**Walking dinosaur construction kit for robotics clubs**

**Who and why**
- Buyer: a network of after-school clubs that owns its kits and pays for every lost or broken piece.
- Pupils from 8 years build a pin-and-beam walking dinosaur, program it, take it apart and reuse the pieces.

**What it does**
- Walks forward and backward on a level table.
- Moves mouth, arms and tail by program, and detects obstacles ahead.
- Lessons cover continuously turning and position-controlled outputs. For other builds, each continuous output gives 0.14 N m at stall.
- Programs start and stop without a computer; one switch cuts all drives.

**Targets**
- 5,000 kits a year. Factory cost at most €90, tooling spread over three years.
- Fits a shelf bay 500 x 150 x 350 mm; at most 550 g.
- 3.7 V rechargeable supply, 2.5 W average draw, 2 hours' running. Recharges within 12 hours over USB-C.
- Stands unpowered on a desk 4 degrees out of level.

**Must fit the clubs' existing pieces**
- 8 mm hole pitch, beams 7.8 mm thick.
- Round holes 4.9 mm, counterbored 6.2 x 0.8 mm.
- Cross axles 4.8 mm over 1.8 mm ribs.

**Handling and safety**
- Pupils need no tools, and at most 25 N per fastener.
- Staff change the battery with one screwdriver.
- A stalled drive or shorted lead does no lasting harm.
- At most 10 N on a finger at the front teeth or claws.
- EN 71-1 and EN IEC 62115.

**Our shop**
- Toolroom, milling, turning, sheet metal, printing and injection presses. Regional suppliers cast, stamp, extrude, die-cut, make springs and populate circuit boards.

The designer's answer:

**What the walk asks of a motor**

I plan for 480 g, or 4.7 N. The hardest moment is one foot pushing against a floor with friction of 0.5. With the hip 151.5 mm up, that is 0.5 x 4.7 x 0.152 = 0.36 N m at the hip. The weight, taken at an ankle up to 32 mm from below the hip, adds 0.15 N m. The shelf would take a bigger animal, but this torque grows with both weight and leg length, so I stop at 280 mm high.

**Two legs on one crankshaft**

A motor for each leg is the obvious layout. Without position sensing, though, the legs drift out of step, and sensing costs money. Servos at hips and ankles would lift the feet properly, but need at least four drives for walking alone. I choose one motor and one cross axle, with a crank at each end, half a turn apart.

Each leg is the rocker of a four-bar linkage on the 8 mm grid: crank 8 mm, link 64 mm, hip to knee pin 56 mm, hip to crankshaft 48 mm. The leg swings from 3 to 25 degrees behind plumb, and the ankle, 138 mm from the hip, travels about 55 mm.

At the poorest link angle, 38 degrees, the crank needs at most 0.51 x 8 / (56 x sin 38°) = 0.12 N m, against 0.14 N m at stall. A 16 mm throw would double the stride and the torque, and stall. The price of the short throw is a shuffle: nothing lifts a foot deliberately, and the rigid ankles tilt each foot with its leg.

The leg's beams lie on both sides of the hip beam, so the hip pin is held at both ends. The crank sits right beside the last beam that carries the axle. At stall, with link and crank square to each other, the link pulls 0.14 / 0.008 = 17.5 N, 12 mm outside that beam: 28 MPa of bending in the acetal axle. Twist, and a leg blocked near dead centre, add to this; that sum is still to be done, with a bearing outside the crank if the axle proves too weak.

Each foot reaches from 4.1 to 59.9 mm off the centre line. Two such feet fit the 150 mm bay, and either one lies almost under the robot's middle.

**One gear motor, used twice**

The motor gives 1.4 mN m at stall. Four spur stages, 26/9 x 32/9 x 34/9 x 41/9, make 177 to 1. At 65 per cent efficiency, less a seventh lost in the bridge, current shunt and fuse, the output is 0.138 N m. A worm drive at some 35 per cent would give 0.07 N m from the same ratio.

The output has a cross hole right through, so one axle drives both legs. The last mesh carries 0.14 / 0.0082 = 17 N on a 3.9 mm face. With a form factor of 0.3 that is about 36 MPa at stall and 13 MPa at the rated 0.05 N m, for a nylon pinion on an acetal wheel. Walking peaks reach 31 MPa every crank turn, so the pinion's fatigue life has to be worked out, and its face widened if need be.

The tail needs far less. Its 20 g or so, 60 mm from the hinge, ask only 0.002 N m of a 2 mm eccentric. A smaller motor would do, but the same unit saves a second set of moulds and leaves the clubs one spare to stock. The eccentric's link meets the tail at a shallow angle, which stretches 4 mm of stroke into 17 degrees of wag.

**Jaw and arms that let go**

These need positions, so I buy two servos with overload clutches that slip at 0.15 N m. One sits in the skull and turns the jaw directly. At the front teeth, 56 mm out, it presses with 2.7 N.

The other stands in the body and drives both shoulders through bevels, 20 to 12 teeth, and spur gears, 8 to 24: 12/20 x 24/8 = 1.8 to 1. At 80 per cent efficiency the clutch limits the shoulders to 0.15 x 1.8 x 0.8 = 0.216 N m. The claws stand askew to the arm's swing, so a claw's side, 9 mm from its axle, pushes with a lever of only 41 mm: 0.216 / 0.041 = 5.3 N. With the small bevel on the servo the arms would take finer positions, but at 5 to 1 the claws would press with 15 N. The controller lets a held servo go after a tenth of a second, which should keep a held arm under 0.13 N m, or about 3 N there. Jaw and arms each weigh under 20 g, so lifting them takes about 0.01 N m; the servos are chosen for rugged handling and a common size. A five-hole beam beside each spur pair carries both axles and holds the gears in mesh.

**Pieces that a child can separate**

Screws would hold better but need tools. Split acetal pins snap through the round holes, with lips that lead in at 45 degrees and should need about 10 N in and 15 N out. Friction pins have an extra band, which stops spikes and tail studs from turning.

Cross holes grip only two of an axle's four ribs, by 0.05 to 0.07 mm, so the hub springs oval instead of stretching. At beam ends a slit lets it spring further. I expect axles to slide at 5 to 20 N.

Beams are ABS, for stiffness and accurate pitch; pins and axles are acetal, which springs and runs dry against ABS.

**Moulds the price can carry**

Machining or printing hundreds of small pieces for each of 5,000 kits cannot meet €90. I mould 53 shapes and use most of them more than once. Beams part at mid-thickness and taper 0.6 degrees each way, with core pins from both halves and no slides. Pockets between the holes keep the walls even and the mass down. Only pieces with holes across the mould's opening, such as frames, connectors, pins and bushes, pay for slides. Spur gears are gated on web, hub or end face, away from the teeth.

The covers that wall the motor's pin sockets off from its gears are flat, so they are die-cut from 0.5 mm ABS sheet and welded in.

**Power, faults and leads**

Two hours at 2.5 W is 5 Wh. A 2 Ah cell at 3.7 V holds 7.4 Wh, and, if the draw proves no higher, just gives two hours when aged to 70 per cent, which spares the clubs early replacements. Charging at 0.25 A takes about 8 hours plus the final taper.

Motors run from the cell. A 5 V converter feeds servos and sensor: 2 x 0.7 A, plus 0.065 A for sensor and logic, just within its 1.5 A. Servos starting together may exceed that, and would then need staggered starts or a larger converter. One-shot fuses would mean a repair after each mistake, so resettable fuses guard the cell, each motor and the group of six ports. The controller also reads the currents and stops what is stalled.

An ultrasonic sensor sees dark or clear obstacles that an infrared one may miss. It, the motors and the servos all sit on the trunk, so no lead crosses a joint. Motor plugs have two ways and the others three, so a motor cannot be plugged into a servo's port. Moulded grips take the pull when a child unplugs them.

**Building and mending it**

The factory closes motors, sensor and controller. Pupils build the trunk's right side with its leg, add motors and tail, then the left side, cranks and links. Deck, chest, sensor and controller follow, then head and neck, and last the leads are plugged into the controller.

The controller's board is screwed into the lid and holds the six buttons in place. With the controller lifted off the robot, four screws from below free the base, and the cell unplugs on an 80 mm lead. A failed motor or servo is unplugged and replaced whole.

**Check against the brief**

- Walking forward: to be tested. I estimate between nothing and 20 mm a crank turn, with some veering. The leg change below must cure this too.
- Walking backward: missed. I expect reversing the motor not to back it away. This is the price of one motor and no foot lift. Before release, each leg must instead ride on its crank as the linkage's moving link, so that its foot lifts on the return whichever way the motor turns, and each foot must reach past the robot's middle, clear of the other, to carry it alone. Lengths, crank torque and balance on one foot, on a sloping desk too, have to be worked out afresh.
- Mouth, arms, tail and obstacle sensing: provided; sensing to be tested.
- Continuous outputs: 0.138 N m by calculation, just short of 0.14, so a slightly stronger motor must be chosen; to be tested.
- Computer-free control and one switch for all drives: met, by six buttons and a slide switch on the controller.
- Bay: met. It measures 431 x 120 x 280 mm, and about 460 long or 305 high if the trunk pitches 11 degrees.
- Mass: 480 g estimated, within 550 g; to be weighed.
- Supply and running time: 7.4 / 2.5 = 3 hours when new, by calculation; the 2.5 W draw is to be tested.
- Recharge: about 9 hours with taper; met by calculation.
- Desk slope: to be tested. I estimate 5 degrees sideways and 10 fore and aft.
- Existing pieces: met for grid, thickness and round holes. My axles are 4.78 mm, and the clubs' 4.8 mm ones sit 0.02 mm tighter in my cross holes, whose steel must be matched to both after trial shots.
- Fastener force: 20 N at most expected; to be tested.
- No tools for pupils, one screwdriver for the battery: met.
- Stalls and shorts: fuses and controller guard the electrics; to be tested. A blocked tail is not safe yet: its eccentric pulls with 0.14 / 0.002 = 70 N or more, so that motor's current must be capped far lower.
- Finger force: met by calculation, with 2.7 N at the front teeth and 5.3 N at the claws.
- EN 71-1: missed while the chest gears lie open. The rest of it and EN IEC 62115 are to be tested.
- Cost: not costed; pieces, assembly and 53 moulds, plus those for the gear covers, spread over 15,000 kits have to be priced against €90. Shared shapes, slide-free beam moulds, the repeated motor and die-cut covers serve it.

The weak spots are mine. The leg motor has little torque in reserve and stalls at low drive voltage, and the robot can fall on a floor that grips well. The new legs must leave torque to spare on a low cell and stay upright on such a floor. The open chest gears can nip with up to 0.216 / 0.012 = 18 N before the clutch slips, which calls for a guard: before release, covers must keep fingers out of the bevels and both spur pairs, and will cost extra moulds and a few grams. Their shape has to be worked out: they must close the bevels from above and below and the spur pairs from both sides, and clear the swinging arms, the neck and the sensor's lead. The model does not yet have the changes due before release: it still has the rocker legs, feet that stop short of the robot's middle, the 1.4 mN m motors, one current limit for both of them and no covers over these gears. With everything stalled, the cell would have to give 5 x 1.465 / 3.7 + 2 x 0.7 = 3.4 A even before converter losses, above its 3 A fuse, until the controller steps in.

design.py (build123d, millimetres) builds the pieces and their assembly, and ends with product, the parts list, where each made piece names the folder of its shop programs. Its other words: bodies: what moves as one, the first standing still; joins: how the copies of a body hold; joints: a tree, each at 0 in the pose drawn; holds_by: the pair that keeps a setting, or hand, or load; loops: pins that close a linkage; couples: gears, screws, belts and cables; cables: drawn only; order: each copy with the way it comes from, and how far; show: about six seconds of the product at work; yearly: how many are made in a year; spec: the ratings, loads, sizes and flows of such a product; drives: what moves each axis; balances: it walks, flies, swims or balances. Part 1 of 3:

FILE: design.py
"""A walking tyrannosaur from a pin-and-beam school kit: two gear motors, two servos, a controller and an ultrasonic sensor."""
import math
from collections import defaultdict
from contextlib import contextmanager
from functools import cache

from build123d import *


# The pin-and-beam system. Cross holes and axles are moulded to 0.02, so their steel is matched after trial shots.
PITCH = 8
WIDTH, THICK = 7.4, 7.8
HALF = THICK / 2
HOLE = 4.9
COUNTERBORE, COUNTERBORE_DEPTH = 6.2, 0.8
SHOULDER = HALF - COUNTERBORE_DEPTH
TUBE = 7  # the wall round a hole
POCKET_WIDTH, POCKET_DEPTH = 4.6, 3.3
DRAFT, SHUT_OFF = 0.6, 3.5  # the second where the halves of a mould slide onto each other
LEAN = math.tan(math.radians(DRAFT))
SLOPE = math.degrees(math.atan2(4, 3))  # bent beams follow a 3-4-5 triangle
PIN, PIN_BORE, COLLAR, SLIT, SLIT_DEPTH = 4.8, 3, 6, 2.8, 6.1
LIP, LIP_WIDTH, FRICTION_BAND = 5.6, 3.2, 5.1
GATE_FLAT = 0.55  # on the collar, so that the stub of the gate clears the counterbore
TONGUE, TONGUE_ROOT, TONGUE_TIP, TONGUE_WINDOW = 1.2, 2.2, 8.5, 2.2
END_PLAY, LIP_ROOM = 0.1, LIP + 0.3
AXLE, RIB = 4.78, 1.8
AXLE_GRIP, TIP_PLAY, RIB_PLAY = 0.05, 0.1, 0.04  # a cross hole is tight on the tips of two ribs and free on the other two
FLOOR_GRIP = 0.07  # at the floor of a blind cross hole, where the axle's end is already chamfered
HUB_SLIT, BEAM_SLIT = 1, PITCH - TUBE / 2 - 0.1  # its width, and how far from the axis it runs along a beam
BUSH, BUSH_WAIST, BUSH_FLANGE = 7.2, 6.7, 1.4
CHEEK_BAND = 3
ARM_BEND = 2 * PITCH  # the slotted part of an arm steps this far each way
CLAW_SECTIONS = [(2, 6.6, 4.4), (9, 6.2, 4.2), (15, 4.2, 3.2), (19.5, 2, 2)]  # distance from the hub, width, thickness
SOCKET_LENGTH = 12
TAIL_THROW = 2

# Gears
PRESSURE_ANGLE = 20
MODULE, BACKLASH, SHIFT = 1, 0.12, 0.35
PINION_TEETH, WHEEL_TEETH, WHEEL_FACE, WHEEL_RING, WHEEL_WEB = 8, 24, 4, 19.6, 1.6
BEVEL_SMALL, BEVEL_LARGE, BEVEL_FACE = 12, 20, 0.3  # the face as a share of the cone's length
GATE_DIMPLE, GATE_SINK = 1.1, 0.3  # spur gears are gated on web or hub, in dimples that hide the stubs
PINION_GATES, WHEEL_GATES, WHEEL_HUB = 2.7, 3.6, 9.4  # the first two from the axis

# Gear motor and servo share one outside: X along the case from the output, Z along the output
UNIT_LENGTH, UNIT_SIDE, UNIT_CENTRE, UNIT_CORNER = 39.8, 23.8, 8, 1
UNIT_TOP = UNIT_SIDE / 2
SERVO_SOCKETS = [(-PITCH, 0), (0, PITCH), (0, -PITCH)]
SERVO_SIDE_SOCKETS = [PITCH, 2 * PITCH, 3 * PITCH]
MOTOR_SOCKETS = SERVO_SOCKETS + [(2 * PITCH, PITCH), (2 * PITCH, -PITCH)]
OUTPUT, OUTPUT_SHOULDER, OUTPUT_PLAY = 6.8, 8, 0.15
# Inside the gear motor
MOTOR_WALL = 1.5
MOTOR_FLOOR = UNIT_TOP - MOTOR_WALL
MOTOR_AT, CAN_FLATS, CAN, CAN_LENGTH, CAN_FACE, CAN_NOSE = (21, 0), 8, 10, 15, 6.6, 4
CAN_REAR = CAN_FACE - CAN_LENGTH
TAG_SIZE, TAG_Y, MOTOR_FUSE = (1.2, 0.3, 1.4), 3.6, (1.6, 3.2, 0.7)
SHAFT, SHAFT_LENGTH, SHAFT_GRIP, SHAFT_PLAY, SHAFT_FLAT, SHAFT_BOSS = 1, 12, 0.015, 0.1, 0.2, 3.4
LEAD_IN, GEAR_ROOM = 0.4, 0.2
SMALL_TEETH, SMALL_BACKLASH, SMALL_ADDENDUM = 9, 0.05, 1.2
STAGES = [(0.3, 26), (0.3, 32), (0.3, 34), (0.4, 41)]  # module and the wheel's teeth
SECOND_SHAFT_ANGLE = 165
PINION_LEVELS, STUB_ROOM = (7.7, 10.1), 3.2
CLUSTER_LEVELS = [(6.9, 8.7, 9.9), (1, 7.1, 8.5), (-3.2, 1, 3.2)]  # pinion from, wheel from, wheel to
MOTOR_GATES = 2.6  # from the axis
OUTPUT_LEVELS, OUTPUT_RIM = (-3.2, 0.7), 12.6
SHAFT_LEVELS = (-1, -2, -7.2)  # their pressed ends
MOTOR_SCREWS = [(x, y) for x in (-8.8, 24.8) for y in (-8.8, 8.8)]
MOTOR_SCREW, MOTOR_SCREW_LENGTH, MOTOR_SCREW_SEAT, MOTOR_BOSS = 1.7, 8, 7, 5.6
SPIGOT, SPIGOT_HEIGHT, CRADLE, CRADLE_LEVEL = 3.4, 5.5, (6, 2.3), 4.2
CAN_RIB, CAN_RIB_Y, TAG_ROOM = 1.5, 2.8, 5.2
COVER_LEVEL, COVER_THICK, COVER_PAD, COVER_WEB, COVER_PLAY = PITCH / 2, 0.5, 6.8, 3.2, 0.15
RELIEF_X, RELIEF_NECK, RELIEF_FLANGE, RELIEF_COLLAR, RELIEF_TAIL, CORE = 19, (4, 2.8), (5.6, 5), 1.2, 3, 1

# Controller: origin in the middle of its underside
CASE_LENGTH, CASE_WIDTH, CASE_HEIGHT, CASE_WALL, CASE_CORNER, CASE_SEAM = 72, 56, 28, 1.6, 2.5, 8
SIDE_LUG_HOLES, SIDE_LUG_Y = (-3 * PITCH, 3 * PITCH), 4 * PITCH
END_LUG_X, FRONT_LUG_HOLES, FRONT_LUG_HEIGHT = 5 * PITCH, (-2 * PITCH, 0, 2 * PITCH), 11.8
REAR_LUG_HOLES = (-PITCH, PITCH)
DECK_SOCKETS = [(x * PITCH, y * PITCH) for x in (1, 3) for y in (-3, 3)]
PANEL_AT, PANEL_SIZE, PANEL_DEPTH = (-13, 0), (33, 29), 1
BUTTONS = [(-17, 0), (-25, 0), (-9, 0), (-17, 10), (-17, -10), (-1, 0)]
BUTTON, BUTTON_FLANGE, BUTTON_STEM, BUTTON_PLAY, BUTTON_LIFT = 5.6, 7, 2.4, 0.2, 0.4
LAMP_AT, LAMP_HOLE = (-20, -18.5), 3
BUZZER_AT, SOUND_HOLE, SOUND_CIRCLE = (14, 3), 1.6, 4
PORT_XS, PORT_Y = (0, 11, 22), 21.4
WELL_SIZE, WELL_Y, WELL_DEPTH, WELL_NOTCH, LID_EDGE = (33.2, 8.4), 21.8, 9, 1.5, 1.2
MOTOR_PORTS, MOTOR_WELL = [(28.5, 10), (28.5, -10)], (9.5, 6.5)
# Inside the controller and on its hidden walls
BOARD_SIZE, BOARD_THICK, BOARD_LEVEL, BOARD_CORNER, BOARD_HOLE = (68, 52), 1.6, 15.5, 2, 2.7
BOARD_TOP, SILL = BOARD_LEVEL + BOARD_THICK, BOARD_LEVEL - 0.3
CASE_SCREWS = [(x, s * y) for x, y in ((-29.5, 21.5), (29.5, 17.5)) for s in (-1, 1)]
BOARD_SCREWS = [(-31, 0), (31, 23)]
GUIDE_XS, GUIDE_Y, GUIDE_SIZE, GUIDE_HEIGHT, GUIDE_PLAY = (-23, 16), 10, (1.2, 4), 2.5, 0.15
CASE_SCREW, CASE_SCREW_LENGTH, CASE_SCREW_SEAT, BASE_BOSS, LID_BOSS = 2.2, 9.5, 13.5, 7, 4.8
USB_WINDOW, SWITCH_WINDOW, WINDOW_HEIGHT = 14.4, 10, 7  # the window clears a USB-C plug of 12.35 x 6.5
CELL_SIZE, CELL_X, CELL_PLAY, CELL_RIB = (52.5, 34.5, 10.3), -1, 0.5, (16, 1.1)  # a 103450 pouch with its protection board and wrap
CELL_PAD, CELL_PORT = (20, 20), (-11, -21.8)
KEY_SIZE, PLUNGER, PLUNGER_FOOT, KEY_TRAVEL = (4.2, 3.2, 2.5), (2.8, 2), 0.8, 0.2
SWITCH_SIZE, SWITCH_KNOB, KNOB_LENGTH, SWITCH_TRAVEL = (8.6, 4.4, 4.7), 2, 4, 2
SWITCH_AT, SWITCH_TABS, SWITCH_TAB_HOLE = (-14, 23.6), 8.2, 1.5
# Sockets and plugs of the 2.5 mm XH series
XH_PITCH, XH_DEPTH, XH_HEIGHT, XH_WALL, XH_FLOOR, XH_PLUG = 2.5, 5.75, 7, 0.8, 2, 7.8
BOOT_THICK, BOOT_LEVELS, BOOT_GROOVES = 5.4, (7.4, 21.5, 24), (14, 16.5, 19)  # the grip on each lead's plug: foot, shoulder, tip

# Sensor: origin in the middle of its back, Z the way it looks
SENSOR_SIZE, SENSOR_DEPTH, SENSOR_WALL, SENSOR_CORNER = (48, 23.6), 16, 1.5, 1
EYES, EYE_RING, EYE, EYE_HEIGHT = [(-12.5, 0), (12.5, 0)], 17, 14, 2
SENSOR_LUG_Y, SENSOR_LUG_HOLES = 15.6, 5
# Inside the sensor
SENSOR_BOARD, SENSOR_BOARD_THICK, SENSOR_BOARD_LEVEL = (44, 19.6), 1, 4.7
SENSOR_SCREWS, SMALL_BOSS, SMALL_HOLE = [(0, -6.8), (0, 6.8)], 4, 2
SENSOR_BACK_PLAY = (0.5, 0.15)  # more at the ends, where its gate is
TRANSDUCER, TRANSDUCER_HEIGHT = 16, 9.6

# The build, in side view: x backward and z upward from the hip pivot; angles turn from +x toward +z
HIP_HEIGHT = 151.5
HIP, CRANKSHAFT, TAIL_MOTOR, TAIL_ROOT = (0, 0), (48, 0), (88, -16), (104, 0)
NECK_ROOT, ARM_SERVO, CHEST_SHAFT, SHOULDER_AXLE = (-24, 16), (-16, 24), (-56, 24), (-72, 24)
CONTROLLER_AT, SENSOR_AT, POST_FOOT, RUMP = (48, 0, 12), (-100.1, 0, 40.4), (-88, 32), (96, 16)
CRANK_THROW, KNEE, LINK, TAIL_LINK, TAIL_ARM = 1, 7, 8, 7, 4  # in holes
CRANK_ANGLE = {-1: 90, 1: -90}  # the left side is -1
UPPER_ARM_ANGLE = -114
SPIKE_ANGLE, STUD_ANGLE = {-1: 0, 1: 11}, 6
NECK, TAIL = 180 - SLOPE, -SLOPE


def step(point, angle, holes):
    """The point so many holes further along that direction."""
    return (point[0] + holes * PITCH * math.cos(math.radians(angle)), point[1] + holes * PITCH * math.sin(math.radians(angle)))


def bearing(a, b):
    return math.degrees(math.atan2(b[1] - a[1], b[0] - a[0]))


def meet(a, reach_a, b, reach_b, hand):
    """Where two links from a and b meet: to the left of the line from a to b (hand 1) or to its right (-1)."""
    span = math.dist(a, b)
    turn = math.degrees(math.acos((reach_a**2 + span**2 - reach_b**2) / (2 * reach_a * span)))
    return step(a, bearing(a, b) + hand * turn, reach_a / PITCH)


def in_mesh(centre, teeth, angle, other, other_teeth):
    """The angle at which the other gear's gap faces a tooth of this one."""
    line = bearing(centre, other)
    return line + 180 + 180 / other_teeth - (angle - line) * teeth / other_teeth


CENTRES = [module * (SMALL_TEETH + teeth) / 2 for module, teeth in STAGES]
FIRST_SHAFT = step(MOTOR_AT, 180, CENTRES[0] / PITCH)
SECOND_SHAFT = step(FIRST_SHAFT, SECOND_SHAFT_ANGLE, CENTRES[1] / PITCH)
SHAFTS = [FIRST_SHAFT, SECOND_SHAFT, meet((0, 0), CENTRES[3], SECOND_SHAFT, CENTRES[2], -1)]


def row(holes, angle=0, start=(0, 0)):
    return [tuple(round(v, 6) for v in step(start, angle, k)) for k in range(holes)]


def midway(a, b):
    return Location(((a[0] + b[0]) / 2, (a[1] + b[1]) / 2, 0), bearing(a, b))


# Features that many pieces share

def barrel(outline, half=HALF):
    """The outline as a body that is widest at the parting, z = 0."""
    with BuildPart() as body:
        extrude(outline, amount=half, taper=DRAFT)
        mirror(about=Plane.XY)
    return body.part


def waist(outline, half=HALF + 0.1):
    """The outline as an opening that is narrowest at the parting."""
    with BuildPart() as opening:
        extrude(Plane.XY.offset(-half) * outline, amount=half, taper=DRAFT)
        mirror(about=Plane.XY)
    return opening.part


def tapered(outline, wide, narrow, draft=DRAFT):
    """The outline at one height, drawn in by the draft toward another."""
    with BuildPart() as body:
        extrude(outline, amount=abs(narrow - wide), taper=draft)
    return Pos(0, 0, wide) * (body.part if narrow > wide else body.part.mirror(Plane.XY))


def discs(diameter, points=((0, 0),)):
    with BuildSketch() as sketch:
        with Locations(list(points)):
            Circle(diameter / 2)
    return sketch.sketch


def plates(size, corner, points=((0, 0),)):
    with BuildSketch() as sketch:
        with Locations(list(points)):
            RectangleRounded(*size, corner)
    return sketch.sketch


@cache
def cross(across, rib):
    with BuildSketch() as section:
        Rectangle(across + 1, rib)
        Rectangle(rib, across + 1)
        Circle(across / 2, mode=Mode.INTERSECT)
    return section.sketch


def cross_socket(mouth, floor, slit=None, grip=FLOOR_GRIP):
    """A cross hole between two heights, narrowest at its floor. It grips only the two ribs along Y, so that the hub springs oval
    instead of stretching, and an axle slides with 5 to 20 N; slit: from where to where along X the hub is slit to spring further."""
    flare = 2 * abs(floor - mouth) * LEAN
    size = (AXLE + 2, RIB + RIB_PLAY + flare)
    with BuildPart() as hole:
        for slot, across in ((size, AXLE + TIP_PLAY), (size[::-1], AXLE - grip)):
            with BuildPart():
                add(tapered(plates(slot, 0.3), mouth, floor))
                add(tapered(discs(across + flare), mouth, floor), mode=Mode.INTERSECT)
        if slit:
            add(tapered(plates((slit[1] - slit[0], HUB_SLIT + flare), 0.3, [(sum(slit) / 2, 0)]), mouth, floor))
    return hole.part


@cache
def axle_hole(length=THICK, slit=None):
    """A cross hole that grips an axle at its middle and opens toward both ends."""
    with BuildPart() as hole:
        add(cross_socket(-length / 2 - 0.1, 0, slit, AXLE_GRIP))
        mirror(about=Plane.XY)
    return hole.part


def ring(radius, count, first=0):
    return [step((0, 0), first + 360 * k / count, radius / PITCH) for k in range(count)]


def dimples(points, face, toward):
    """The hollows in a gear's face in which its gates lie."""
    return tapered(discs(GATE_DIMPLE, points), face, face + toward * GATE_SINK, 15)


@cache
def pin_hole():
    """A pin hole with a counterbore at each end, for the pin's collar and lips."""
    half = [(HOLE / 2 + SHOULDER * LEAN, SHOULDER), (COUNTERBORE / 2, SHOULDER), (COUNTERBORE / 2 + LEAN, SHOULDER + 1), (0, SHOULDER + 1)]
    with BuildPart() as hole:
        with BuildSketch(Plane.XZ):
            Polygon(*[(r, -z) for r, z in reversed(half)], (HOLE / 2, 0), *half, align=None)
        revolve(axis=Axis.Z)
    return hole.part


@cache
def socket(depth=SHOULDER + HALF):
    """A pin hole whose core draws out one way, toward +Z; its mouth is at z = HALF."""
    with BuildPart() as hole:
        with BuildSketch(Plane.XZ):
            Polygon((0, HALF - depth), (HOLE / 2, HALF - depth), (HOLE / 2 + 2 * SHOULDER * LEAN, SHOULDER), (COUNTERBORE / 2, SHOULDER),
                    (COUNTERBORE / 2 + LEAN, SHOULDER + 1), (0, SHOULDER + 1), align=None)
        revolve(axis=Axis.Z)
    return hole.part


@cache
def pockets():
    """The two waisted pockets between neighbouring holes, which keep a beam's walls even and open into the counterbores."""
    with BuildPart() as pair:
        with BuildSketch(Plane.XY.offset(-HALF - 0.1)):
            Rectangle(PITCH / 2, POCKET_WIDTH)
            with GridLocations(PITCH, 0, 2, 1):
                Circle(TUBE / 2, mode=Mode.SUBTRACT)
        extrude(amount=POCKET_DEPTH + 0.1, taper=DRAFT)
        add(tapered(plates((PITCH - 3, POCKET_WIDTH + 0.1), 0.2), -HALF - 0.1, -SHOULDER))
        mirror(about=Plane.XY)
    return pair.part


def beads(profiles, size):
    """Beads round a pin's shank, cut back to a band of that plan so that they can give way in a hole."""
    with BuildPart() as part:
        with BuildSketch(Plane.XZ):
            for profile in profiles:
                Polygon((PIN / 2 - 0.5, profile[0][1]), *profile, (PIN / 2 - 0.5, profile[-1][1]), align=None)
        revolve(axis=Axis.Z)
        Box(*size, 4 * PITCH, mode=Mode.INTERSECT)
    return part.part


@cache
def peg(layers=1, bore_from=0, friction=False):
    """One end of a snap pin, from the middle of its collar along +Z. Two prongs end in lips that lead in at 45 degrees and let go at 53,
    with about 10 N in and 15 N out, so that a child takes the kit apart by hand.
    On a long pin two tongues catch between the beams. A friction pin has a band that springs against each hole."""
    end, catch = layers * PITCH - END_PLAY, PITCH / 2 + SHOULDER
    barb = lambda z, tip: [(PIN / 2, z), (LIP / 2, z + 0.3), (LIP / 2, tip - 0.4), (PIN / 2, tip)]
    band = lambda z: [(PIN / 2, z - 1.8), (FRICTION_BAND / 2, z - 1.4), (FRICTION_BAND / 2, z - 0.6), (PIN / 2, z - 0.2)]
    catches = [catch + k * PITCH for k in range(layers)]
    with BuildPart() as pin:
        Cylinder(PIN / 2, end, align=(Align.CENTER, Align.CENTER, Align.MIN))
        Cylinder(COLLAR / 2, COUNTERBORE_DEPTH, align=(Align.CENTER, Align.CENTER, Align.MIN))
        add(beads([barb(catches[-1], end), *(band(z) for z in catches if friction)], (COLLAR, LIP_WIDTH)))
        if layers > 1:
            add(beads([barb(catch, TONGUE_TIP)], (TONGUE, COLLAR)))
        add(tapered(discs(PIN_BORE), end, bore_from), mode=Mode.SUBTRACT)
        with BuildSketch(Plane.XZ):
            if layers > 1:
                with Locations((0, TONGUE_ROOT)):
                    RectangleRounded(TONGUE_WINDOW, TONGUE_TIP + 0.6 - TONGUE_ROOT, 0.2, align=(Align.CENTER, Align.MIN))
                Rectangle(TONGUE, 2 * TONGUE_TIP, mode=Mode.SUBTRACT)
            with Locations((0, end)):
                SlotOverall(2 * SLIT_DEPTH, SLIT, rotation=90)
        extrude(amount=COLLAR, both=True, mode=Mode.SUBTRACT)
    return pin.part


@cache
def bar(length, thick=THICK):
    """A bar along X with round ends about Y, drafted up and down."""
    with BuildPart() as part:
        with BuildSketch(Plane.XZ):
            SlotCenterToCenter(length, WIDTH)
        extrude(amount=thick, both=True)
        add(barrel(plates((length + 2 * PITCH, thick), 1)), mode=Mode.INTERSECT)
    return part.part


def flank(module, teeth, shift, backlash, addendum=1):
    """Radius and half angle of an involute tooth at its root, base, middle and tip."""
    pressure = math.radians(PRESSURE_ANGLE)
    pitch = module * teeth / 2
    base, root, tip = pitch * math.cos(pressure), pitch + (shift - 1.25) * module, pitch + (min(shift, 0) + addendum) * module
    involute = lambda r: math.tan(a := math.acos(min(base / r, 1))) - a
    half = lambda r: (module * (math.pi / 2 + 2 * shift * math.tan(pressure)) - backlash) / (2 * pitch) + involute(pitch) - involute(r)
    foot = max(base, root + 0.15 * module)
    return [(r, half(r)) for r in (root, foot, (foot + tip) / 2, tip)]


def toothed(points, teeth):
    """The outline of a gear from the four points of a flank; its first tooth points along X."""
    with BuildSketch() as outline:
        with BuildLine():
            at = lambda tooth, hand, k: (points[k][0] * math.cos(a := 2 * math.pi * tooth / teeth + hand * points[k][1]), points[k][0] * math.sin(a))
            for tooth in range(teeth):
                Polyline(at(tooth - 1, 1, 1), at(tooth - 1, 1, 0), at(tooth, -1, 0), at(tooth, -1, 1))
                ThreePointArc(*[at(tooth, -1, k) for k in (1, 2, 3)])
                Line(at(tooth, -1, 3), at(tooth, 1, 3))
                ThreePointArc(*[at(tooth, 1, k) for k in (3, 2, 1)])
        make_face()
    return outline.sketch


@cache
def spur(module, teeth, shift, backlash, addendum=1):
    return toothed(flank(module, teeth, shift, backlash, addendum), teeth)


# Beams: holes along Z, parted at z = 0

ROWS = {f"beam {n}": [row(n)] for n in (3, 5, 7, 9, 11, 13, 15)} | {
    "crank": [row(2)],
    "jaw link": [row(4)],
    "bent beam 4x4": [row(4), row(4, 180 - SLOPE)],
    "bent beam 4x6": [row(6), row(4, 180 - SLOPE)],
    "bent beam 3x7": [row(7), row(3, 180 - SLOPE)],
    "L beam 2x4": [row(4), row(2, 90)],
    "L beam 3x5": [row(5), row(3, 90)],
    "T beam": [row(3), row(3, 90, (0, -PITCH))],
    "cheek": [row(5), row(3, 90)],
    "arm": [row(3), row(7, 90, (2 * PITCH + ARM_BEND, ARM_BEND))],
}
KEYED = defaultdict(list, {name: [ROWS[name][r][k] for r, k in ends] for name, ends in {
    "crank": [(0, 0)],
    "jaw link": [(0, 0), (0, -1)],
    "bent beam 4x4": [(0, -1), (1, -1)],
    "bent beam 4x6": [(0, -1), (1, -1)],
    "bent beam 3x7": [(0, -1), (1, -1)],
    "L beam 2x4": [(0, -1)],
    "cheek": [(0, 0), (0, -1), (1, -1)],
    "arm": [(0, 0), (1, -1)],
}.items()})


def round_holes(name):
    return [h for h in dict.fromkeys(h for line in ROWS[name] for h in line) if h not in KEYED[name]]


@cache
def liftarm(name, web=None):
    """A beam with those rows of holes; web is a further part of its outline."""
    with BuildPart() as beam:
        with BuildSketch():
            for line in ROWS[name]:
                with Locations(midway(line[0], line[-1])):
                    SlotCenterToCenter(math.dist(line[0], line[-1]), WIDTH)
            if web:
                add(web)
        extrude(amount=HALF, taper=DRAFT)
        mirror(about=Plane.XY)
        with Locations(round_holes(name)):
            add(pin_hole(), mode=Mode.SUBTRACT)
        for hole in KEYED[name]:
            line = next(line for line in ROWS[name] if hole in line)
            with Locations(Location((*hole, 0), bearing(hole, line[len(line) // 2]))):
                add(axle_hole(slit=(0, BEAM_SLIT)), mode=Mode.SUBTRACT)
        with Locations([midway(a, b) for line in ROWS[name] for a, b in zip(line, line[1:])]):
            add(pockets(), mode=Mode.SUBTRACT)
    return beam.part


def make_beam(holes):
    return liftarm(f"beam {holes}")


def make_crank():
    return liftarm("crank")


def make_jaw_link():
    return liftarm("jaw link")


def make_bent_beam(size):
    return liftarm(f"bent beam {size}")


def make_l_beam(size):
    return liftarm(f"L beam {size}")


def make_t_beam():
    return liftarm("T beam")


def make_cheek():
    """An L beam whose ends are joined by a bow."""
    long, high = ROWS["cheek"][0][-1][0] + WIDTH / 2, ROWS["cheek"][1][-1][1] + WIDTH / 2
    with BuildSketch() as bow:
        with BuildLine():
            crown = (long * math.cos(math.radians(35)), high * math.sin(math.radians(35)))
            TangentArc((long, 0), crown, tangent=(0, 1))
            TangentArc((0, high), crown, tangent=(1, 0))
            Polyline((0, high), (0, 0), (long, 0))
        make_face()
    with BuildSketch() as window:
        with BuildLine():
            foot, top = (long - CHEEK_BAND - 1.5, WIDTH / 2), (WIDTH / 2, high - CHEEK_BAND)
            ThreePointArc(foot, (0.55 * long, 0.62 * high), top)
            Polyline(top, (WIDTH / 2, WIDTH / 2), foot)
        make_face()
        fillet(window.vertices(), 0.6)
    with BuildPart() as cheek:
        add(liftarm("cheek", bow.sketch))
        add(waist(window.sketch), mode=Mode.SUBTRACT)
    return cheek.part


def make_arm():
    """A beam bent twice by 45 degrees, with a slot between the bends."""
    upper, lower = ROWS["arm"][0][-1], ROWS["arm"][1][0]
    with BuildSketch() as middle:
        with Locations(midway(upper, lower)):
            SlotCenterToCenter(math.dist(upper, lower), WIDTH)
    with BuildSketch() as slot:
        with Locations(midway(upper, lower)):
            SlotCenterToCenter(math.dist(upper, lower) - 2 * TUBE, HOLE)
    with BuildPart() as arm:
        add(liftarm("arm", middle.sketch))
        add(waist(slot.sketch), mode=Mode.SUBTRACT)
    return arm.part


# Frames and connectors: upright holes along Z, the others formed by slides

FRAME_X, FRAME_Y = 3 * PITCH, 2 * PITCH
FRAME_UPRIGHT = [(x * PITCH, y * FRAME_Y) for x in (-3, -1, 1, 3) for y in (-1, 1)]


def frame_holes(horns):
    """The level holes of a frame, each with its Z pointing outward."""
    sides = (-2, 0, 2, -5, -4, 4, 5) if horns else (-2, 0, 2)
    return ([Plane((x * PITCH, s * FRAME_Y, 0), (0, 0, 1), (0, s, 0)).location for x in sides for s in (-1, 1)]
            + [Plane((s * FRAME_X, y * PITCH, 0), (0, 0, 1), (s, 0, 0)).location for y in (-1, 0, 1) for s in (-1, 1)])


@cache
def level_hole():
    """A level pin hole; an upright groove stands for its inner counterbore, which no slide could form"""
    with BuildPart() as hole:
        with Locations(Plane.ZY.shift_origin((0, 0, -SHOULDER - 0.65))):
            add(waist(plates((1.3, COUNTERBORE - 0.2), 0.2)))
        add(socket(THICK - 0.5))
    return hole.part


def frame(horns):
    with BuildPart() as part:
        if horns:
            with GridLocations(0, 2 * FRAME_Y, 1, 2):
                add(bar(10 * PITCH))
            add(barrel(plates((THICK, 2 * FRAME_Y), 1, [(-FRAME_X, 0), (FRAME_X, 0)])))
        else:
            add(barrel(plates((2 * FRAME_X + THICK, 2 * FRAME_Y + THICK), WIDTH / 2)))
            add(waist(plates((2 * FRAME_X - THICK, 2 * FRAME_Y - THICK), 0.2)), mode=Mode.SUBTRACT)
        with Locations(FRAME_UPRIGHT):
            add(pin_hole(), mode=Mode.SUBTRACT)
        with Locations(frame_holes(horns)):
            add(level_hole(), mode=Mode.SUBTRACT)
    return part.part


def make_frame():
    return frame(horns=False)


def make_foot_frame():
    return frame(horns=True)


CONNECTOR_PEGS = [Plane((x * PITCH, s * PITCH / 2, 0), (s, 0, 0), (0, s, 0)).location for x in (-1, 1) for s in (-1, 1)]
ANGLE_HOLES = [(0, 0), (2 * PITCH, 0), (0, 2 * PITCH)]
ANGLE_PEGS = ([Plane((k * PITCH, -PITCH / 2, 0), (1, 0, 0), (0, -1, 0)).location for k in (0, 2)]
              + [Plane((-PITCH / 2, k * PITCH, 0), (0, 1, 0), (-1, 0, 0)).location for k in (0, 2)])


def with_pegs(body, pegs):
    with BuildPart() as part:
        add(body)
        with Locations(pegs):
            add(peg(bore_from=0.5))
            Cylinder(COLLAR / 2, COUNTERBORE_DEPTH + 0.1, align=(Align.CENTER, Align.CENTER, Align.MAX))
    return part.part


def make_connector():
    """Three holes long, with two pins to each side."""
    with BuildPart() as body:
        add(barrel(plates((2 * PITCH + WIDTH, THICK), 3)))
        with Locations(Plane.XZ):
            add(pin_hole(), mode=Mode.SUBTRACT)
    with BuildPart() as part:
        add(with_pegs(body.part, CONNECTOR_PEGS))
        with GridLocations(2 * PITCH, 0, 2, 1):
            add(pin_hole(), mode=Mode.SUBTRACT)
    return part.part


def make_angle_connector():
    """Three rings on an angle, with two pins on the back of each leg."""
    with BuildPart() as body:
        add(barrel(discs(THICK, ANGLE_HOLES)))
        for end in ANGLE_HOLES[1:]:
            with Locations(midway((0, 0), end)):
                add(barrel(plates((2 * PITCH, 6.6), 1), 0.8))
                add(barrel(plates((2 * PITCH, 2), 0.5), SHOULDER - 0.1))
    with BuildPart() as part:
        add(with_pegs(body.part, ANGLE_PEGS))
        with Locations(ANGLE_HOLES):
            add(pin_hole(), mode=Mode.SUBTRACT)
    return part.part


def make_stud_socket():
    """A ring for a pin, and a tube along X that grips an axle."""
    with BuildPart() as part:
        add(barrel(discs(WIDTH)))
        with BuildSketch(Plane.YZ):
            Circle(TUBE / 2)
        extrude(amount=SOCKET_LENGTH)
        add(pin_hole(), mode=Mode.SUBTRACT)
        with Locations(Plane.YZ):
            add(cross_socket(SOCKET_LENGTH, PITCH / 2), mode=Mode.SUBTRACT)
    return part.part


def make_claw():
    with BuildPart() as claw:
        for x, width, thick in CLAW_SECTIONS:
            with BuildSketch(Plane.YZ.offset(x)):
                Ellipse(width / 2 + 0.05, thick / 2)
        loft()
        add(barrel(discs(WIDTH)))
        add(axle_hole(), mode=Mode.SUBTRACT)
    return claw.part


# Pins, axles and bushes: along Z

@cache
def snap_pin(layers, friction=False):
    with BuildPart() as pin:
        add(peg(layers, friction=friction))
        add(mirror(peg(friction=friction), about=Plane.XY, mode=Mode.PRIVATE))
        with Locations((COLLAR / 2, 0, 0)):
            Box(2 * GATE_FLAT, COLLAR, 2 * COUNTERBORE_DEPTH, mode=Mode.SUBTRACT)
    return pin.part


def make_pin():
    return snap_pin(1)


def make_long_pin():
    """One beam goes below its collar and two above."""
    return snap_pin(2)


def make_friction_pin():
    return snap_pin(1, friction=True)


def make_long_friction_pin():
    return snap_pin(2, friction=True)


def make_axle_pin():
    with BuildPart() as pin:
        add(peg(bore_from=0.5))
        Cylinder(COLLAR / 2, END_PLAY, align=(Align.CENTER, Align.CENTER, Align.MAX))
        extrude(cross(AXLE, RIB), amount=END_PLAY - PITCH)
    return pin.part


@cache
def spool():
    """The outside of a bush, about its middle."""
    half = [(BUSH_WAIST / 2, HALF - BUSH_FLANGE - 0.4), (BUSH / 2, HALF - BUSH_FLANGE), (BUSH / 2, HALF), (0, HALF)]
    with BuildPart() as part:
        with BuildSketch(Plane.XZ):
            Polygon(*[(r, -z) for r, z in reversed(half)], *half, align=None)
        revolve(axis=Axis.Z)
    return part.part


@cache
def make_bush():
    with BuildPart() as bush:
        add(spool())
        add(axle_hole(), mode=Mode.SUBTRACT)
    return bush.part


def make_bush_pin():
    """A pin for two beams, with a bush as its head."""
    with BuildPart() as pin:
        with Locations((0, 0, -HALF)):
            add(spool())
        add(peg(2))
        add(cross_socket(-THICK, -1), mode=Mode.SUBTRACT)
    return pin.part


@cache
def make_axle(holes):
    half = holes * PITCH / 2 - END_PLAY
    with BuildPart() as axle:
        extrude(cross(AXLE, RIB), amount=half, both=True)
        with BuildSketch(Plane.XZ):
            Polygon((0, -half), (AXLE / 2 - 0.5, -half), (AXLE / 2 + 0.1, 0.6 - half), (AXLE / 2 + 0.1, half - 0.6), (AXLE / 2 - 0.5, half), (0, half), align=None)
        revolve(axis=Axis.Z, mode=Mode.INTERSECT)
    return axle.part


def make_eccentric():
    """A short crank for the tail: a blind cross hole and, beside its axis, a snap pin"""
    with BuildPart() as part:
        with BuildSketch(Plane.XY.offset(-HALF)):
            with Locations((TAIL_THROW / 2, 0)):
                SlotCenterToCenter(TAIL_THROW, WIDTH)
        extrude(amount=THICK + END_PLAY)
        add(cross_socket(-HALF, SHOULDER - 0.6), mode=Mode.SUBTRACT)
        with Locations((TAIL_THROW, 0, PITCH / 2)):
            add(peg(bore_from=0.5))
    return part.part


# Gears of the chest

def make_pinion():
    with BuildPart() as gear:
        extrude(spur(MODULE, PINION_TEETH, SHIFT, BACKLASH), amount=HALF, both=True)
        add(axle_hole(), mode=Mode.SUBTRACT)
        add(dimples(ring(PINION_GATES, 2, 45), HALF, -1), mode=Mode.SUBTRACT)
    return gear.part


def make_shoulder_gear():
    """A toothed rim on a ring and a web, with four pin holes round its cross hole."""
    with BuildPart() as gear:
        extrude(spur(MODULE, WHEEL_TEETH, -SHIFT, BACKLASH), amount=WHEEL_FACE / 2, both=True)
        add(barrel(discs(WHEEL_RING)))
        with BuildSketch(mode=Mode.PRIVATE) as hollows:
            Circle(WHEEL_RING / 2 - 1.1)
            Circle(WHEEL_HUB / 2 + 0.1, mode=Mode.SUBTRACT)
            with GridLocations(PITCH, PITCH, 2, 2):
                Circle(TUBE / 2, mode=Mode.SUBTRACT)
        for side in (1, -1):
            add(tapered(hollows.sketch, side * HALF, side * WHEEL_WEB / 2), mode=Mode.SUBTRACT)
            add(tapered(discs(WHEEL_RING - 1.9), side * HALF, side * SHOULDER), mode=Mode.SUBTRACT)
            add(tapered(discs(WHEEL_HUB), side * SHOULDER, side * HALF))
        with GridLocations(PITCH, PITCH, 2, 2):
            add(pin_hole(), mode=Mode.SUBTRACT)
        add(axle_hole(), mode=Mode.SUBTRACT)
        add(dimples(ring(WHEEL_GATES, 4), HALF, -1), mode=Mode.SUBTRACT)
    return gear.part


BEVEL_BACK = 12 - END_PLAY  # from the apex to the back of either hub


def bevel_tip(teeth, mate):
    return MODULE * (teeth / 2 + math.cos(math.atan2(teeth, mate)))


def bevel_rim(teeth, mate):
    """From the apex to the rim behind the teeth, which clears the mate's tips."""
    return bevel_tip(mate, teeth) + MODULE / 4


def bevel(teeth, mate):
    """A straight bevel gear with its apex at the origin and its hub toward +Z."""
    cone = math.atan2(teeth, mate)
    radius, heel = MODULE * teeth / 2, MODULE * mate / 2
    points = []
    for r, half in flank(MODULE, teeth / math.cos(cone), 0, 2 * BACKLASH):
        rise = r - radius / math.cos(cone)
        points.append(((radius + rise * math.cos(cone)) * heel / (heel - rise * math.sin(cone)), half / math.cos(cone)))
    toe, rim, outside = heel * (1 - BEVEL_FACE), bevel_rim(teeth, mate), discs(2 * bevel_tip(teeth, mate))
    with BuildPart() as gear:
        loft([Plane.XY.offset(z) * toothed([(r * z / heel, half) for r, half in points], teeth) for z in (toe, rim)], ruled=True)
        add(tapered(outside, rim, 0), mode=Mode.INTERSECT)
        add(tapered(outside, rim, rim + 0.8))
        add(tapered(discs(BUSH), rim, BEVEL_BACK))
        with Locations((0, 0, PITCH)):
            add(axle_hole(), mode=Mode.SUBTRACT)
    return gear.part


def make_small_bevel():
    return bevel(BEVEL_SMALL, BEVEL_LARGE)


def make_large_bevel():
    return bevel(BEVEL_LARGE, BEVEL_SMALL)


# Gear motor

def unit_outline(inset=0):
    return plates((UNIT_LENGTH - 2 * inset, UNIT_SIDE - 2 * inset), max(UNIT_CORNER - inset, 0.5), [(UNIT_CENTRE, 0)])


def can_outline(play=0):
    with BuildSketch() as outline:
        Circle(CAN / 2 + play)
        Rectangle(CAN_FLATS + 2 * play, 2 * CAN, mode=Mode.INTERSECT)
    return outline.sketch


def motor_room(side):
    return tapered(unit_outline(MOTOR_WALL), 0, side * MOTOR_FLOOR)


def lead_in(diameter, points, mouth, toward):
    """The chamfer at the mouth of holes that run from that height in that direction."""
    return tapered(discs(diameter + 2 * LEAD_IN, points), mouth, mouth + toward * 1.2 * LEAD_IN, 45)


def wheel_room(stage, centre, wide, narrow):
    """What a wheel needs to turn, and to pass as it is put in."""
    return tapered(discs(2 * (small_wheel(stage).bounding_box().max.X + GEAR_ROOM + 0.1), [centre]), wide, narrow)


def motor_half(side):
    """What both halves of the case have: a tray with pin sockets, screw bosses, the output's bearing and half the notch for the lead."""
    floor, top = side * MOTOR_FLOOR, side * UNIT_TOP
    with BuildPart() as half:
        add(tapered(unit_outline(), 0, top))
        add(motor_room(side), mode=Mode.SUBTRACT)
        add(tapered(discs(TUBE + 0.2, MOTOR_SOCKETS), floor, side * COVER_LEVEL))
        add(tapered(discs(LIP_ROOM, MOTOR_SOCKETS), 0, side * (PITCH - SHOULDER)), mode=Mode.SUBTRACT)
        add(tapered(discs(MOTOR_BOSS, MOTOR_SCREWS), floor, 0))
        with Locations([Plane((x, y, side * PITCH), (1, 0, 0), (0, 0, side)).location for x, y in MOTOR_SOCKETS]):
            add(socket(), mode=Mode.SUBTRACT)
        add(tapered(discs(OUTPUT + OUTPUT_PLAY + 2 * MOTOR_WALL * LEAN), floor, top), mode=Mode.SUBTRACT)
        add(lead_in(OUTPUT, [(0, 0)], floor, side), mode=Mode.SUBTRACT)
        add(tapered(plates((RELIEF_NECK[0], 2 * MOTOR_WALL), 0.2, [(RELIEF_X, MOTOR_WALL / 2 - UNIT_TOP)]), 0, side * RELIEF_NECK[1] / 2, SHUT_OFF), mode=Mode.SUBTRACT)
    return half.part


def make_motor_front():
    """The half that closes the case. Its spigots enter first, and guide the shafts, the motor and the output into their chamfered seats."""
    faces = [high + END_PLAY for *_, high in CLUSTER_LEVELS]
    with BuildPart() as front:
        add(motor_half(1))
        for centre, face in zip(SHAFTS, faces):
            add(tapered(discs(SHAFT_BOSS, [centre]), MOTOR_FLOOR, face))
        add(wheel_room(1, SECOND_SHAFT, faces[2], faces[1]), mode=Mode.SUBTRACT)
        for centre, face, start in zip(SHAFTS, faces, SHAFT_LEVELS):
            add(tapered(discs(SHAFT + SHAFT_PLAY, [centre]), face, start + SHAFT_LENGTH + END_PLAY), mode=Mode.SUBTRACT)
            add(lead_in(SHAFT, [centre], face, 1), mode=Mode.SUBTRACT)
        with BuildSketch(mode=Mode.PRIVATE) as seat:
            with Locations((MOTOR_AT[0] + CAN_FLATS / 2, 0)):
                Rectangle(3.6, 1.2)
        add(tapered(seat.sketch, MOTOR_FLOOR, CAN_FACE + END_PLAY))
        add(tapered(plates(CRADLE, 0.3, [(MOTOR_AT[0], s * CAN / 2) for s in (-1, 1)]), MOTOR_FLOOR, CRADLE_LEVEL))
        with Locations(MOTOR_AT):
            add(tapered(can_outline(0.05), CRADLE_LEVEL, CAN_FACE + END_PLAY), mode=Mode.SUBTRACT)
        add(lead_in(CAN, [MOTOR_AT], CRADLE_LEVEL, 1), mode=Mode.SUBTRACT)
        # room for the stub of the pinion's gate
        add(tapered(discs(STUB_ROOM, [MOTOR_AT]), MOTOR_FLOOR, MOTOR_FLOOR + GATE_SINK, 15), mode=Mode.SUBTRACT)
        add(tapered(discs(SPIGOT, MOTOR_SCREWS), 0, -SPIGOT_HEIGHT))
        add(tapered(discs(0.82 * MOTOR_SCREW, MOTOR_SCREWS), -SPIGOT_HEIGHT, MOTOR_SCREW_LENGTH - MOTOR_SCREW_SEAT + 1), mode=Mode.SUBTRACT)
    return front.part


def make_motor_back():
    """The half in which the gear motor is built: it holds the three shafts and the motor, and takes the screws' heads."""
    faces = [low - END_PLAY for low, *_ in CLUSTER_LEVELS]
    with BuildPart() as back:
        add(motor_half(-1))
        # the motor stands on the ends of four ribs, which leave its tags and both cores free
        with BuildSketch(mode=Mode.PRIVATE) as ribs:
            with Locations(MOTOR_AT):
                with GridLocations(0, 2 * CAN_RIB_Y, 1, 2):
                    Rectangle(CAN_FLATS + 3, CAN_RIB)
                Rectangle(TAG_ROOM, CAN, mode=Mode.SUBTRACT)
                with Locations((-CAN_FLATS / 2 - CAN_RIB / 2, 0)):
                    Rectangle(CAN_RIB, 2 * CAN_RIB_Y + CAN_RIB)
        add(tapered(ribs.sketch, -MOTOR_FLOOR, 0))
        for centre, face in zip(SHAFTS, faces):
            add(tapered(discs(SHAFT_BOSS, [centre]), -MOTOR_FLOOR, face))
        with Locations(MOTOR_AT):
            add(tapered(can_outline(0.2), faces[0], CAN_REAR), mode=Mode.SUBTRACT)
        add(wheel_room(3, (0, 0), faces[1], -COVER_LEVEL), mode=Mode.SUBTRACT)
        for centre, face, start in zip(SHAFTS, faces, SHAFT_LEVELS):
            with Locations((*centre, start)):
                Cylinder((SHAFT - SHAFT_GRIP) / 2, SHAFT_LENGTH, align=(Align.CENTER, Align.CENTER, Align.MIN), mode=Mode.SUBTRACT)
            add(lead_in(SHAFT - LEAD_IN, [centre], face, -1), mode=Mode.SUBTRACT)
        add(tapered(discs(2.2 * MOTOR_SCREW, MOTOR_SCREWS), -UNIT_TOP, -MOTOR_SCREW_SEAT), mode=Mode.SUBTRACT)
        add(tapered(discs(MOTOR_SCREW + 0.3, MOTOR_SCREWS), -MOTOR_SCREW_SEAT, 0), mode=Mode.SUBTRACT)
        add(tapered(discs(SPIGOT + 0.12, MOTOR_SCREWS), 0, -SPIGOT_HEIGHT - 0.2), mode=Mode.SUBTRACT)
        add(lead_in(SPIGOT, MOTOR_SCREWS, 0, -1), mode=Mode.SUBTRACT)
    return back.part


def make_socket_cover():
    """A sheet on the inner ends of the five pin sockets of either half, which walls them off from the gears; its lobes lie in the walls' notches."""
    inside = UNIT_TOP - MOTOR_WALL - COVER_PLAY
    with BuildPart() as cover:
        with BuildSketch() as outline:
            add(discs(COVER_PAD, MOTOR_SOCKETS))
            with Locations([(PITCH, s * (inside - COVER_WEB / 2)) for s in (-1, 1)]):
                Rectangle(2 * PITCH, COVER_WEB)
            with Locations([midway(MOTOR_SOCKETS[0], (0, s * PITCH)) for s in (-1, 1)]):
                Rectangle(PITCH * math.sqrt(2), COVER_PAD - 1)
            add(discs(OUTPUT_SHOULDER + 4 * GEAR_ROOM), mode=Mode.SUBTRACT)
            add(unit_outline(MOTOR_WALL + COVER_PLAY), mode=Mode.INTERSECT)
            add(discs(LIP_ROOM - 2 * COVER_PLAY, MOTOR_SOCKETS))
        extrude(amount=COVER_THICK)
    return cover.part


def make_strain_relief():
    """Moulded onto the motor's lead: a neck that both halves of the case close on, a flange each side of the wall, and a flexible tail. Z points inward."""
    with BuildPart() as relief:
        extrude(plates(RELIEF_NECK, 0.5), amount=MOTOR_WALL)
        extrude(Plane.XY.offset(MOTOR_WALL) * plates(RELIEF_FLANGE, 1), amount=RELIEF_COLLAR)
        extrude(plates(RELIEF_FLANGE, 1), amount=-RELIEF_COLLAR)
        add(tapered(plates(RELIEF_NECK, 1), -RELIEF_COLLAR, -RELIEF_COLLAR - RELIEF_TAIL, 7))
        extrude(plates((2 * CORE + 0.1, CORE + 0.05), CORE / 2), amount=UNIT_TOP, both=True, mode=Mode.SUBTRACT)
    return relief.part


def small_pinion(stage):
    return spur(STAGES[stage][0], SMALL_TEETH, SHIFT, SMALL_BACKLASH, SMALL_ADDENDUM)


def small_wheel(stage):
    return spur(*STAGES[stage], -SHIFT, SMALL_BACKLASH)


def flatted(diameter):
    """The section of the motor's shaft where its flat drives the pinion."""
    with BuildSketch() as section:
        Circle(diameter / 2)
        with Locations((diameter / 2, 0)):
            Rectangle(2 * SHAFT_FLAT, diameter, mode=Mode.SUBTRACT)
    return section.sketch


def make_motor_pinion():
    with BuildPart() as pinion:
        extrude(Plane.XY.offset(PINION_LEVELS[0]) * small_pinion(0), amount=PINION_LEVELS[1] - PINION_LEVELS[0])
        extrude(flatted(SHAFT - SHAFT_GRIP), amount=UNIT_TOP, mode=Mode.SUBTRACT)
    return pinion.part


def make_cluster_gear(stage):
    """The wheel of one stage with the pinion of the next."""
    low, middle, high = CLUSTER_LEVELS[stage]
    with BuildPart() as gear:
        extrude(Plane.XY.offset(middle) * small_wheel(stage), amount=high - middle)
        extrude(Plane.XY.offset(low) * small_pinion(stage + 1), amount=middle - low)
        Cylinder((SHAFT + SHAFT_PLAY) / 2, UNIT_SIDE, mode=Mode.SUBTRACT)
        add(lead_in(SHAFT - LEAD_IN / 2, [(0, 0)], low, 1), mode=Mode.SUBTRACT)
        add(dimples(ring(MOTOR_GATES, 3), high, -1), mode=Mode.SUBTRACT)
    return gear.part


def make_output_gear():
    """The last wheel, on a hub that runs in both halves and has a cross hole right through."""
    with BuildPart() as gear:
        extrude(Plane.XY.offset(OUTPUT_LEVELS[0]) * small_wheel(3), amount=OUTPUT_LEVELS[1] - OUTPUT_LEVELS[0])
        for face, depth in zip(OUTPUT_LEVELS, (1, -1)):
            add(tapered(discs(OUTPUT_RIM), face, face + depth), mode=Mode.SUBTRACT)
        add(barrel(discs(OUTPUT_SHOULDER), MOTOR_FLOOR - END_PLAY))
        Cylinder(OUTPUT / 2, UNIT_SIDE)
        add(axle_hole(UNIT_SIDE), mode=Mode.SUBTRACT)
        add(dimples(ring(MOTOR_GATES, 4, 45), -UNIT_TOP, 1), mode=Mode.SUBTRACT)
    return gear.part


def make_motor_can():
    with BuildPart() as can:
        extrude(Plane.XY.offset(CAN_FACE) * can_outline(), amount=-CAN_LENGTH)
        extrude(Plane.XY.offset(CAN_FACE) * discs(CAN_NOSE), amount=0.8)
        extrude(Plane.XY.offset(CAN_FACE + 1) * discs(SHAFT + 0.06), amount=-CAN_LENGTH, mode=Mode.SUBTRACT)
        with Locations([(0, s * TAG_Y, CAN_REAR) for s in (-1, 1)]):
            Box(*TAG_SIZE, align=(Align.CENTER, Align.CENTER, Align.MAX))
    return can.part


def make_motor_fuse():
    """A resettable fuse between one core and its tag. It lies on the motor's end cap, so the motor's heat helps to trip it."""
    with BuildPart() as fuse:
        Box(*MOTOR_FUSE, align=(Align.CENTER, Align.MAX, Align.MAX))
    return fuse.part


def make_motor_shaft():
    with BuildPart() as shaft:
        extrude(Plane.XY.offset(PINION_LEVELS[0]) * discs(SHAFT), amount=CAN_REAR + 1.1 - PINION_LEVELS[0])
        extrude(Plane.XY.offset(PINION_LEVELS[0]) * flatted(SHAFT), amount=PINION_LEVELS[1] - PINION_LEVELS[0])
    return shaft.part


def make_gear_shaft():
    with BuildPart() as dowel:
        Cylinder(SHAFT / 2, SHAFT_LENGTH, align=(Align.CENTER, Align.CENTER, Align.MIN))
        chamfer(dowel.edges().filter_by(GeomType.CIRCLE), 0.1)
    return dowel.part


def make_screw(diameter, length):
    """A pan-head tapping screw."""
    head, high = 0.95 * diameter, 0.83 * diameter
    with BuildPart() as screw:
        with BuildSketch(Plane.XZ):
            Polygon((0, -length), (0.1 * diameter, -length), (diameter / 2, 0.8 * diameter - length), (diameter / 2, 0), (head, 0), (head, 0.58 * high),
                    (0.67 * head, high), (0, high), align=None)
        revolve(axis=Axis.Z)
        with BuildSketch(Plane.XY.offset(high)):
            add(cross(diameter, diameter / 4))
        extrude(amount=-high / 2, mode=Mode.SUBTRACT)
    return screw.part


# Servo

SERVO_HOLES = ([Plane((x, y, s * PITCH), (1, 0, 0), (0, 0, s)).location for x, y in SERVO_SOCKETS for s in (-1, 1)]
               + [Plane((x, s * PITCH, 0), (1, 0, 0), (0, s, 0)).location for x in SERVO_SIDE_SOCKETS for s in (-1, 1)])


def make_servo_case():
    with BuildPart() as case:
        with Locations((UNIT_CENTRE, 0)):
            Box(UNIT_LENGTH, UNIT_SIDE, UNIT_SIDE)
        fillet(case.edges(), 0.5)
        with Locations(SERVO_HOLES):
            Cylinder(HOLE / 2, THICK, mode=Mode.SUBTRACT)
            with Locations((0, 0, HALF), (0, 0, -HALF)):
                Cylinder(COUNTERBORE / 2, 2 * COUNTERBORE_DEPTH, mode=Mode.SUBTRACT)
        Cylinder((OUTPUT + OUTPUT_PLAY) / 2, UNIT_SIDE, mode=Mode.SUBTRACT)
        Cylinder((OUTPUT_SHOULDER + OUTPUT_PLAY) / 2, 4 + OUTPUT_PLAY, mode=Mode.SUBTRACT)
    return case.part


def make_servo_output():
    with BuildPart() as output:
        Cylinder(OUTPUT / 2, UNIT_SIDE)
        Cylinder(OUTPUT_SHOULDER / 2, 4)
        add(axle_hole(UNIT_SIDE), mode=Mode.SUBTRACT)
    return output.part


# Controller

LID_CEILING = CASE_HEIGHT - CASE_WALL
FLANGE_LEVEL = LID_CEILING - PANEL_DEPTH - BUTTON_LIFT
LUG_LEVEL = PITCH / 2  # the base's parting
LEVEL_LUG_HOLES = ([Plane((x, s * SIDE_LUG_Y, LUG_LEVEL), (1, 0, 0), (0, s, 0)).location for x in SIDE_LUG_HOLES for s in (-1, 1)]
                   + [Plane((END_LUG_X, y, LUG_LEVEL), (0, 1, 0), (1, 0, 0)).location for y in REAR_LUG_HOLES])


def case_outline(inset=0):
    return plates((CASE_LENGTH - 2 * inset, CASE_WIDTH - 2 * inset), max(CASE_CORNER - inset, 0.6))


def notches(top, play=0):
    """The two notches in the lid's wall: for the USB-C plug and for the power switch."""
    with BuildSketch() as plan:
        with Locations((CASE_LENGTH / 2, 0)):
            Rectangle(4 * CASE_WALL, USB_WINDOW - 2 * play)
        with Locations((SWITCH_AT[0], CASE_WIDTH / 2)):
            Rectangle(SWITCH_WINDOW - 2 * play, 4 * CASE_WALL)
    return tapered(plan.sketch, CASE_SEAM, top, SHUT_OFF)


def base_hollows():
    """What is cored from below: slots for the lips of the lugs' pins, and the lugs' hollow undersides."""
    behind, roof = SHOULDER + 0.55, LUG_LEVEL + LIP_ROOM / 2 - 0.1
    return [tapered(plan, 0, top) for plan, top in (
        (discs(LIP_ROOM - 0.2, [(-END_LUG_X, y) for y in FRONT_LUG_HOLES]), FRONT_LUG_HEIGHT - HALF - SHOULDER),
        (plates((4.4, 7), 0.6, [(-END_LUG_X, s * PITCH) for s in (-1, 1)]), FRONT_LUG_HEIGHT - CASE_WALL),
        (plates((3, 6.6), 0.6, [(2.5 - END_LUG_X, s * PITCH) for s in (-1, 1)]), CASE_SEAM - 0.2 - CASE_WALL),
        (plates((LIP_ROOM, 1.2), 0.2, [(x, s * (SIDE_LUG_Y - behind)) for x in SIDE_LUG_HOLES for s in (-1, 1)]), roof),
        (plates((1.2, LIP_ROOM), 0.2, [(END_LUG_X - behind, y) for y in REAR_LUG_HOLES]), roof),
        (plates((5 * PITCH, 6.2), 0.6, [(0, s * (SIDE_LUG_Y - 0.8)) for s in (-1, 1)]), WIDTH - 1.2),
        (plates((6.2, PITCH), 0.6, [(END_LUG_X - 0.8, 0)]), WIDTH - 1.2))]

def make_controller_base():
    with BuildPart() as base:
        with Locations((0, 0, LUG_LEVEL)):
            add(barrel(case_outline(), LUG_LEVEL))
            # pin lugs on both sides and at the back
            with GridLocations(0, 2 * SIDE_LUG_Y - 1, 1, 2):
                add(bar(SIDE_LUG_HOLES[1] - SIDE_LUG_HOLES[0], THICK + 1))
            with Locations(Location((END_LUG_X - 0.5, 0, 0), 90)):
                add(bar(REAR_LUG_HOLES[1] - REAR_LUG_HOLES[0], THICK + 1))
        # the taller lug in front, whose holes stand upright
        for top in (0, FRONT_LUG_HEIGHT):
            add(tapered(plates((WIDTH, 4 * PITCH + WIDTH), 3.6, [(-END_LUG_X, 0)]), LUG_LEVEL, top))
        for top in (0, CASE_SEAM - 0.2):
            add(tapered(plates((3, 4 * PITCH), 0.5, [(-CASE_LENGTH / 2 - 0.5, 0)]), LUG_LEVEL, top))
        add(tapered(case_outline(CASE_WALL), CASE_SEAM, CASE_WALL), mode=Mode.SUBTRACT)
        # tongues that close the lid's notches from below
        with BuildPart(mode=Mode.ADD):
            add(tapered(case_outline(0.1), CASE_SEAM, SILL))
            add(tapered(case_outline(CASE_WALL - (SILL - CASE_SEAM) * LEAN), SILL, CASE_SEAM), mode=Mode.SUBTRACT)
            add(notches(SILL, 0.2), mode=Mode.INTERSECT)
        # bosses for the board, sockets for the deck's pins, ribs round the cell
        add(tapered(discs(BASE_BOSS + 0.2, CASE_SCREWS), CASE_WALL, BOARD_LEVEL))
        add(tapered(discs(TUBE + 0.1, DECK_SOCKETS), CASE_WALL, PITCH / 2 + SHOULDER))
        add(tapered(discs(LIP_ROOM, DECK_SOCKETS), CASE_SEAM, PITCH / 2 + SHOULDER), mode=Mode.SUBTRACT)
        end, beside = ((size + CELL_RIB[1]) / 2 + CELL_PLAY for size in CELL_SIZE[:2])
        add(tapered(plates(CELL_RIB, 0.3, [(-8, s * beside) for s in (-1, 1)]), CASE_WALL, 6))
        add(tapered(plates(CELL_RIB[::-1], 0.3, [(CELL_X + s * end, 0) for s in (-1, 1)]), CASE_WALL, 6))
        # ribs that rise inside the lid's wall and lead it on
        with BuildPart(mode=Mode.ADD):
            add(tapered(plates(GUIDE_SIZE, 0.3, [(x, s * (CASE_WIDTH / 2 - CASE_WALL)) for x in GUIDE_XS for s in (-1, 1)]), CASE_WALL, CASE_SEAM + GUIDE_HEIGHT))
            add(tapered(plates(GUIDE_SIZE[::-1], 0.3, [(s * (CASE_LENGTH / 2 - CASE_WALL), t * GUIDE_Y) for s in (-1, 1) for t in (-1, 1)]), CASE_WALL, CASE_SEAM + GUIDE_HEIGHT))
            with BuildPart(mode=Mode.INTERSECT):
                add(tapered(case_outline(CASE_WALL / 2), CASE_SEAM, 1))
                add(tapered(case_outline(CASE_WALL + GUIDE_PLAY), CASE_SEAM, CASE_SEAM + GUIDE_HEIGHT, 12))
        add(tapered(discs(2.2 * CASE_SCREW, CASE_SCREWS), 0, CASE_SCREW_SEAT), mode=Mode.SUBTRACT)
        add(tapered(discs(CASE_SCREW + 0.3, CASE_SCREWS), CASE_SCREW_SEAT, BOARD_LEVEL), mode=Mode.SUBTRACT)
        with Locations([Plane((x, y, PITCH / 2), (1, 0, 0), (0, 0, -1)).location for x, y in DECK_SOCKETS]):
            add(socket(), mode=Mode.SUBTRACT)
        with Locations([(-END_LUG_X, y, FRONT_LUG_HEIGHT - HALF) for y in FRONT_LUG_HOLES]):
            add(socket(), mode=Mode.SUBTRACT)
        with Locations(LEVEL_LUG_HOLES):
            add(socket(THICK - 0.5), mode=Mode.SUBTRACT)
        for hollow in base_hollows():
            add(hollow, mode=Mode.SUBTRACT)
    return base.part


def lid_room():
    with BuildPart() as room:
        add(tapered(case_outline(CASE_WALL), CASE_SEAM, LID_CEILING))
        add(notches(SILL + WINDOW_HEIGHT))
    return room.part


def wells(margin=0):
    """The plan of the two wells in which the rows of ports stand."""
    return plates([size + 2 * margin for size in WELL_SIZE], 0.5 + margin, [(PORT_XS[1], s * WELL_Y) for s in (-1, 1)])


def make_controller_lid():
    panel = CASE_HEIGHT - PANEL_DEPTH
    with BuildPart() as lid:
        add(tapered(case_outline(LUG_LEVEL * LEAN), CASE_SEAM, CASE_HEIGHT))
        fillet(lid.edges().group_by(Axis.Z)[-1], LID_EDGE)
        add(lid_room(), mode=Mode.SUBTRACT)
        # the sunk panel with its buttons and lamp
        add(tapered(plates([size + 2 * CASE_WALL for size in PANEL_SIZE], 3.5, [PANEL_AT]), LID_CEILING, panel - CASE_WALL))
        add(tapered(plates(PANEL_SIZE, 2, [PANEL_AT]), CASE_HEIGHT, panel), mode=Mode.SUBTRACT)
        add(tapered(discs(BUTTON + 2 * BUTTON_PLAY, BUTTONS), panel, panel - CASE_WALL), mode=Mode.SUBTRACT)
        sound = [step(BUZZER_AT, 60 * k, SOUND_CIRCLE / PITCH) for k in range(6)]
        for openings in (discs(LAMP_HOLE, [LAMP_AT]), discs(SOUND_HOLE, sound), plates(MOTOR_WELL, 0.5, MOTOR_PORTS)):
            add(tapered(openings, CASE_HEIGHT, LID_CEILING), mode=Mode.SUBTRACT)
        # bosses for the case's screws and the board's
        add(tapered(discs(LID_BOSS, CASE_SCREWS), LID_CEILING, BOARD_TOP))
        add(tapered(discs(SMALL_BOSS, BOARD_SCREWS), LID_CEILING, BOARD_TOP))
        # the walled wells, each with a notch in the lid's edge
        add(tapered(wells(CASE_WALL), LID_CEILING, CASE_HEIGHT - WELL_DEPTH))
        add(tapered(wells(), CASE_HEIGHT, CASE_HEIGHT - WELL_DEPTH), mode=Mode.SUBTRACT)
        add(tapered(plates(WELL_SIZE, 0.5, [(PORT_XS[1], s * CASE_WIDTH / 2) for s in (-1, 1)]), CASE_HEIGHT, CASE_HEIGHT - WELL_NOTCH), mode=Mode.SUBTRACT)
        add(tapered(discs(0.82 * CASE_SCREW, CASE_SCREWS), BOARD_TOP, LID_CEILING - 1), mode=Mode.SUBTRACT)
        add(tapered(discs(0.82 * MOTOR_SCREW, BOARD_SCREWS), BOARD_TOP, LID_CEILING - 2), mode=Mode.SUBTRACT)
    return lid.part
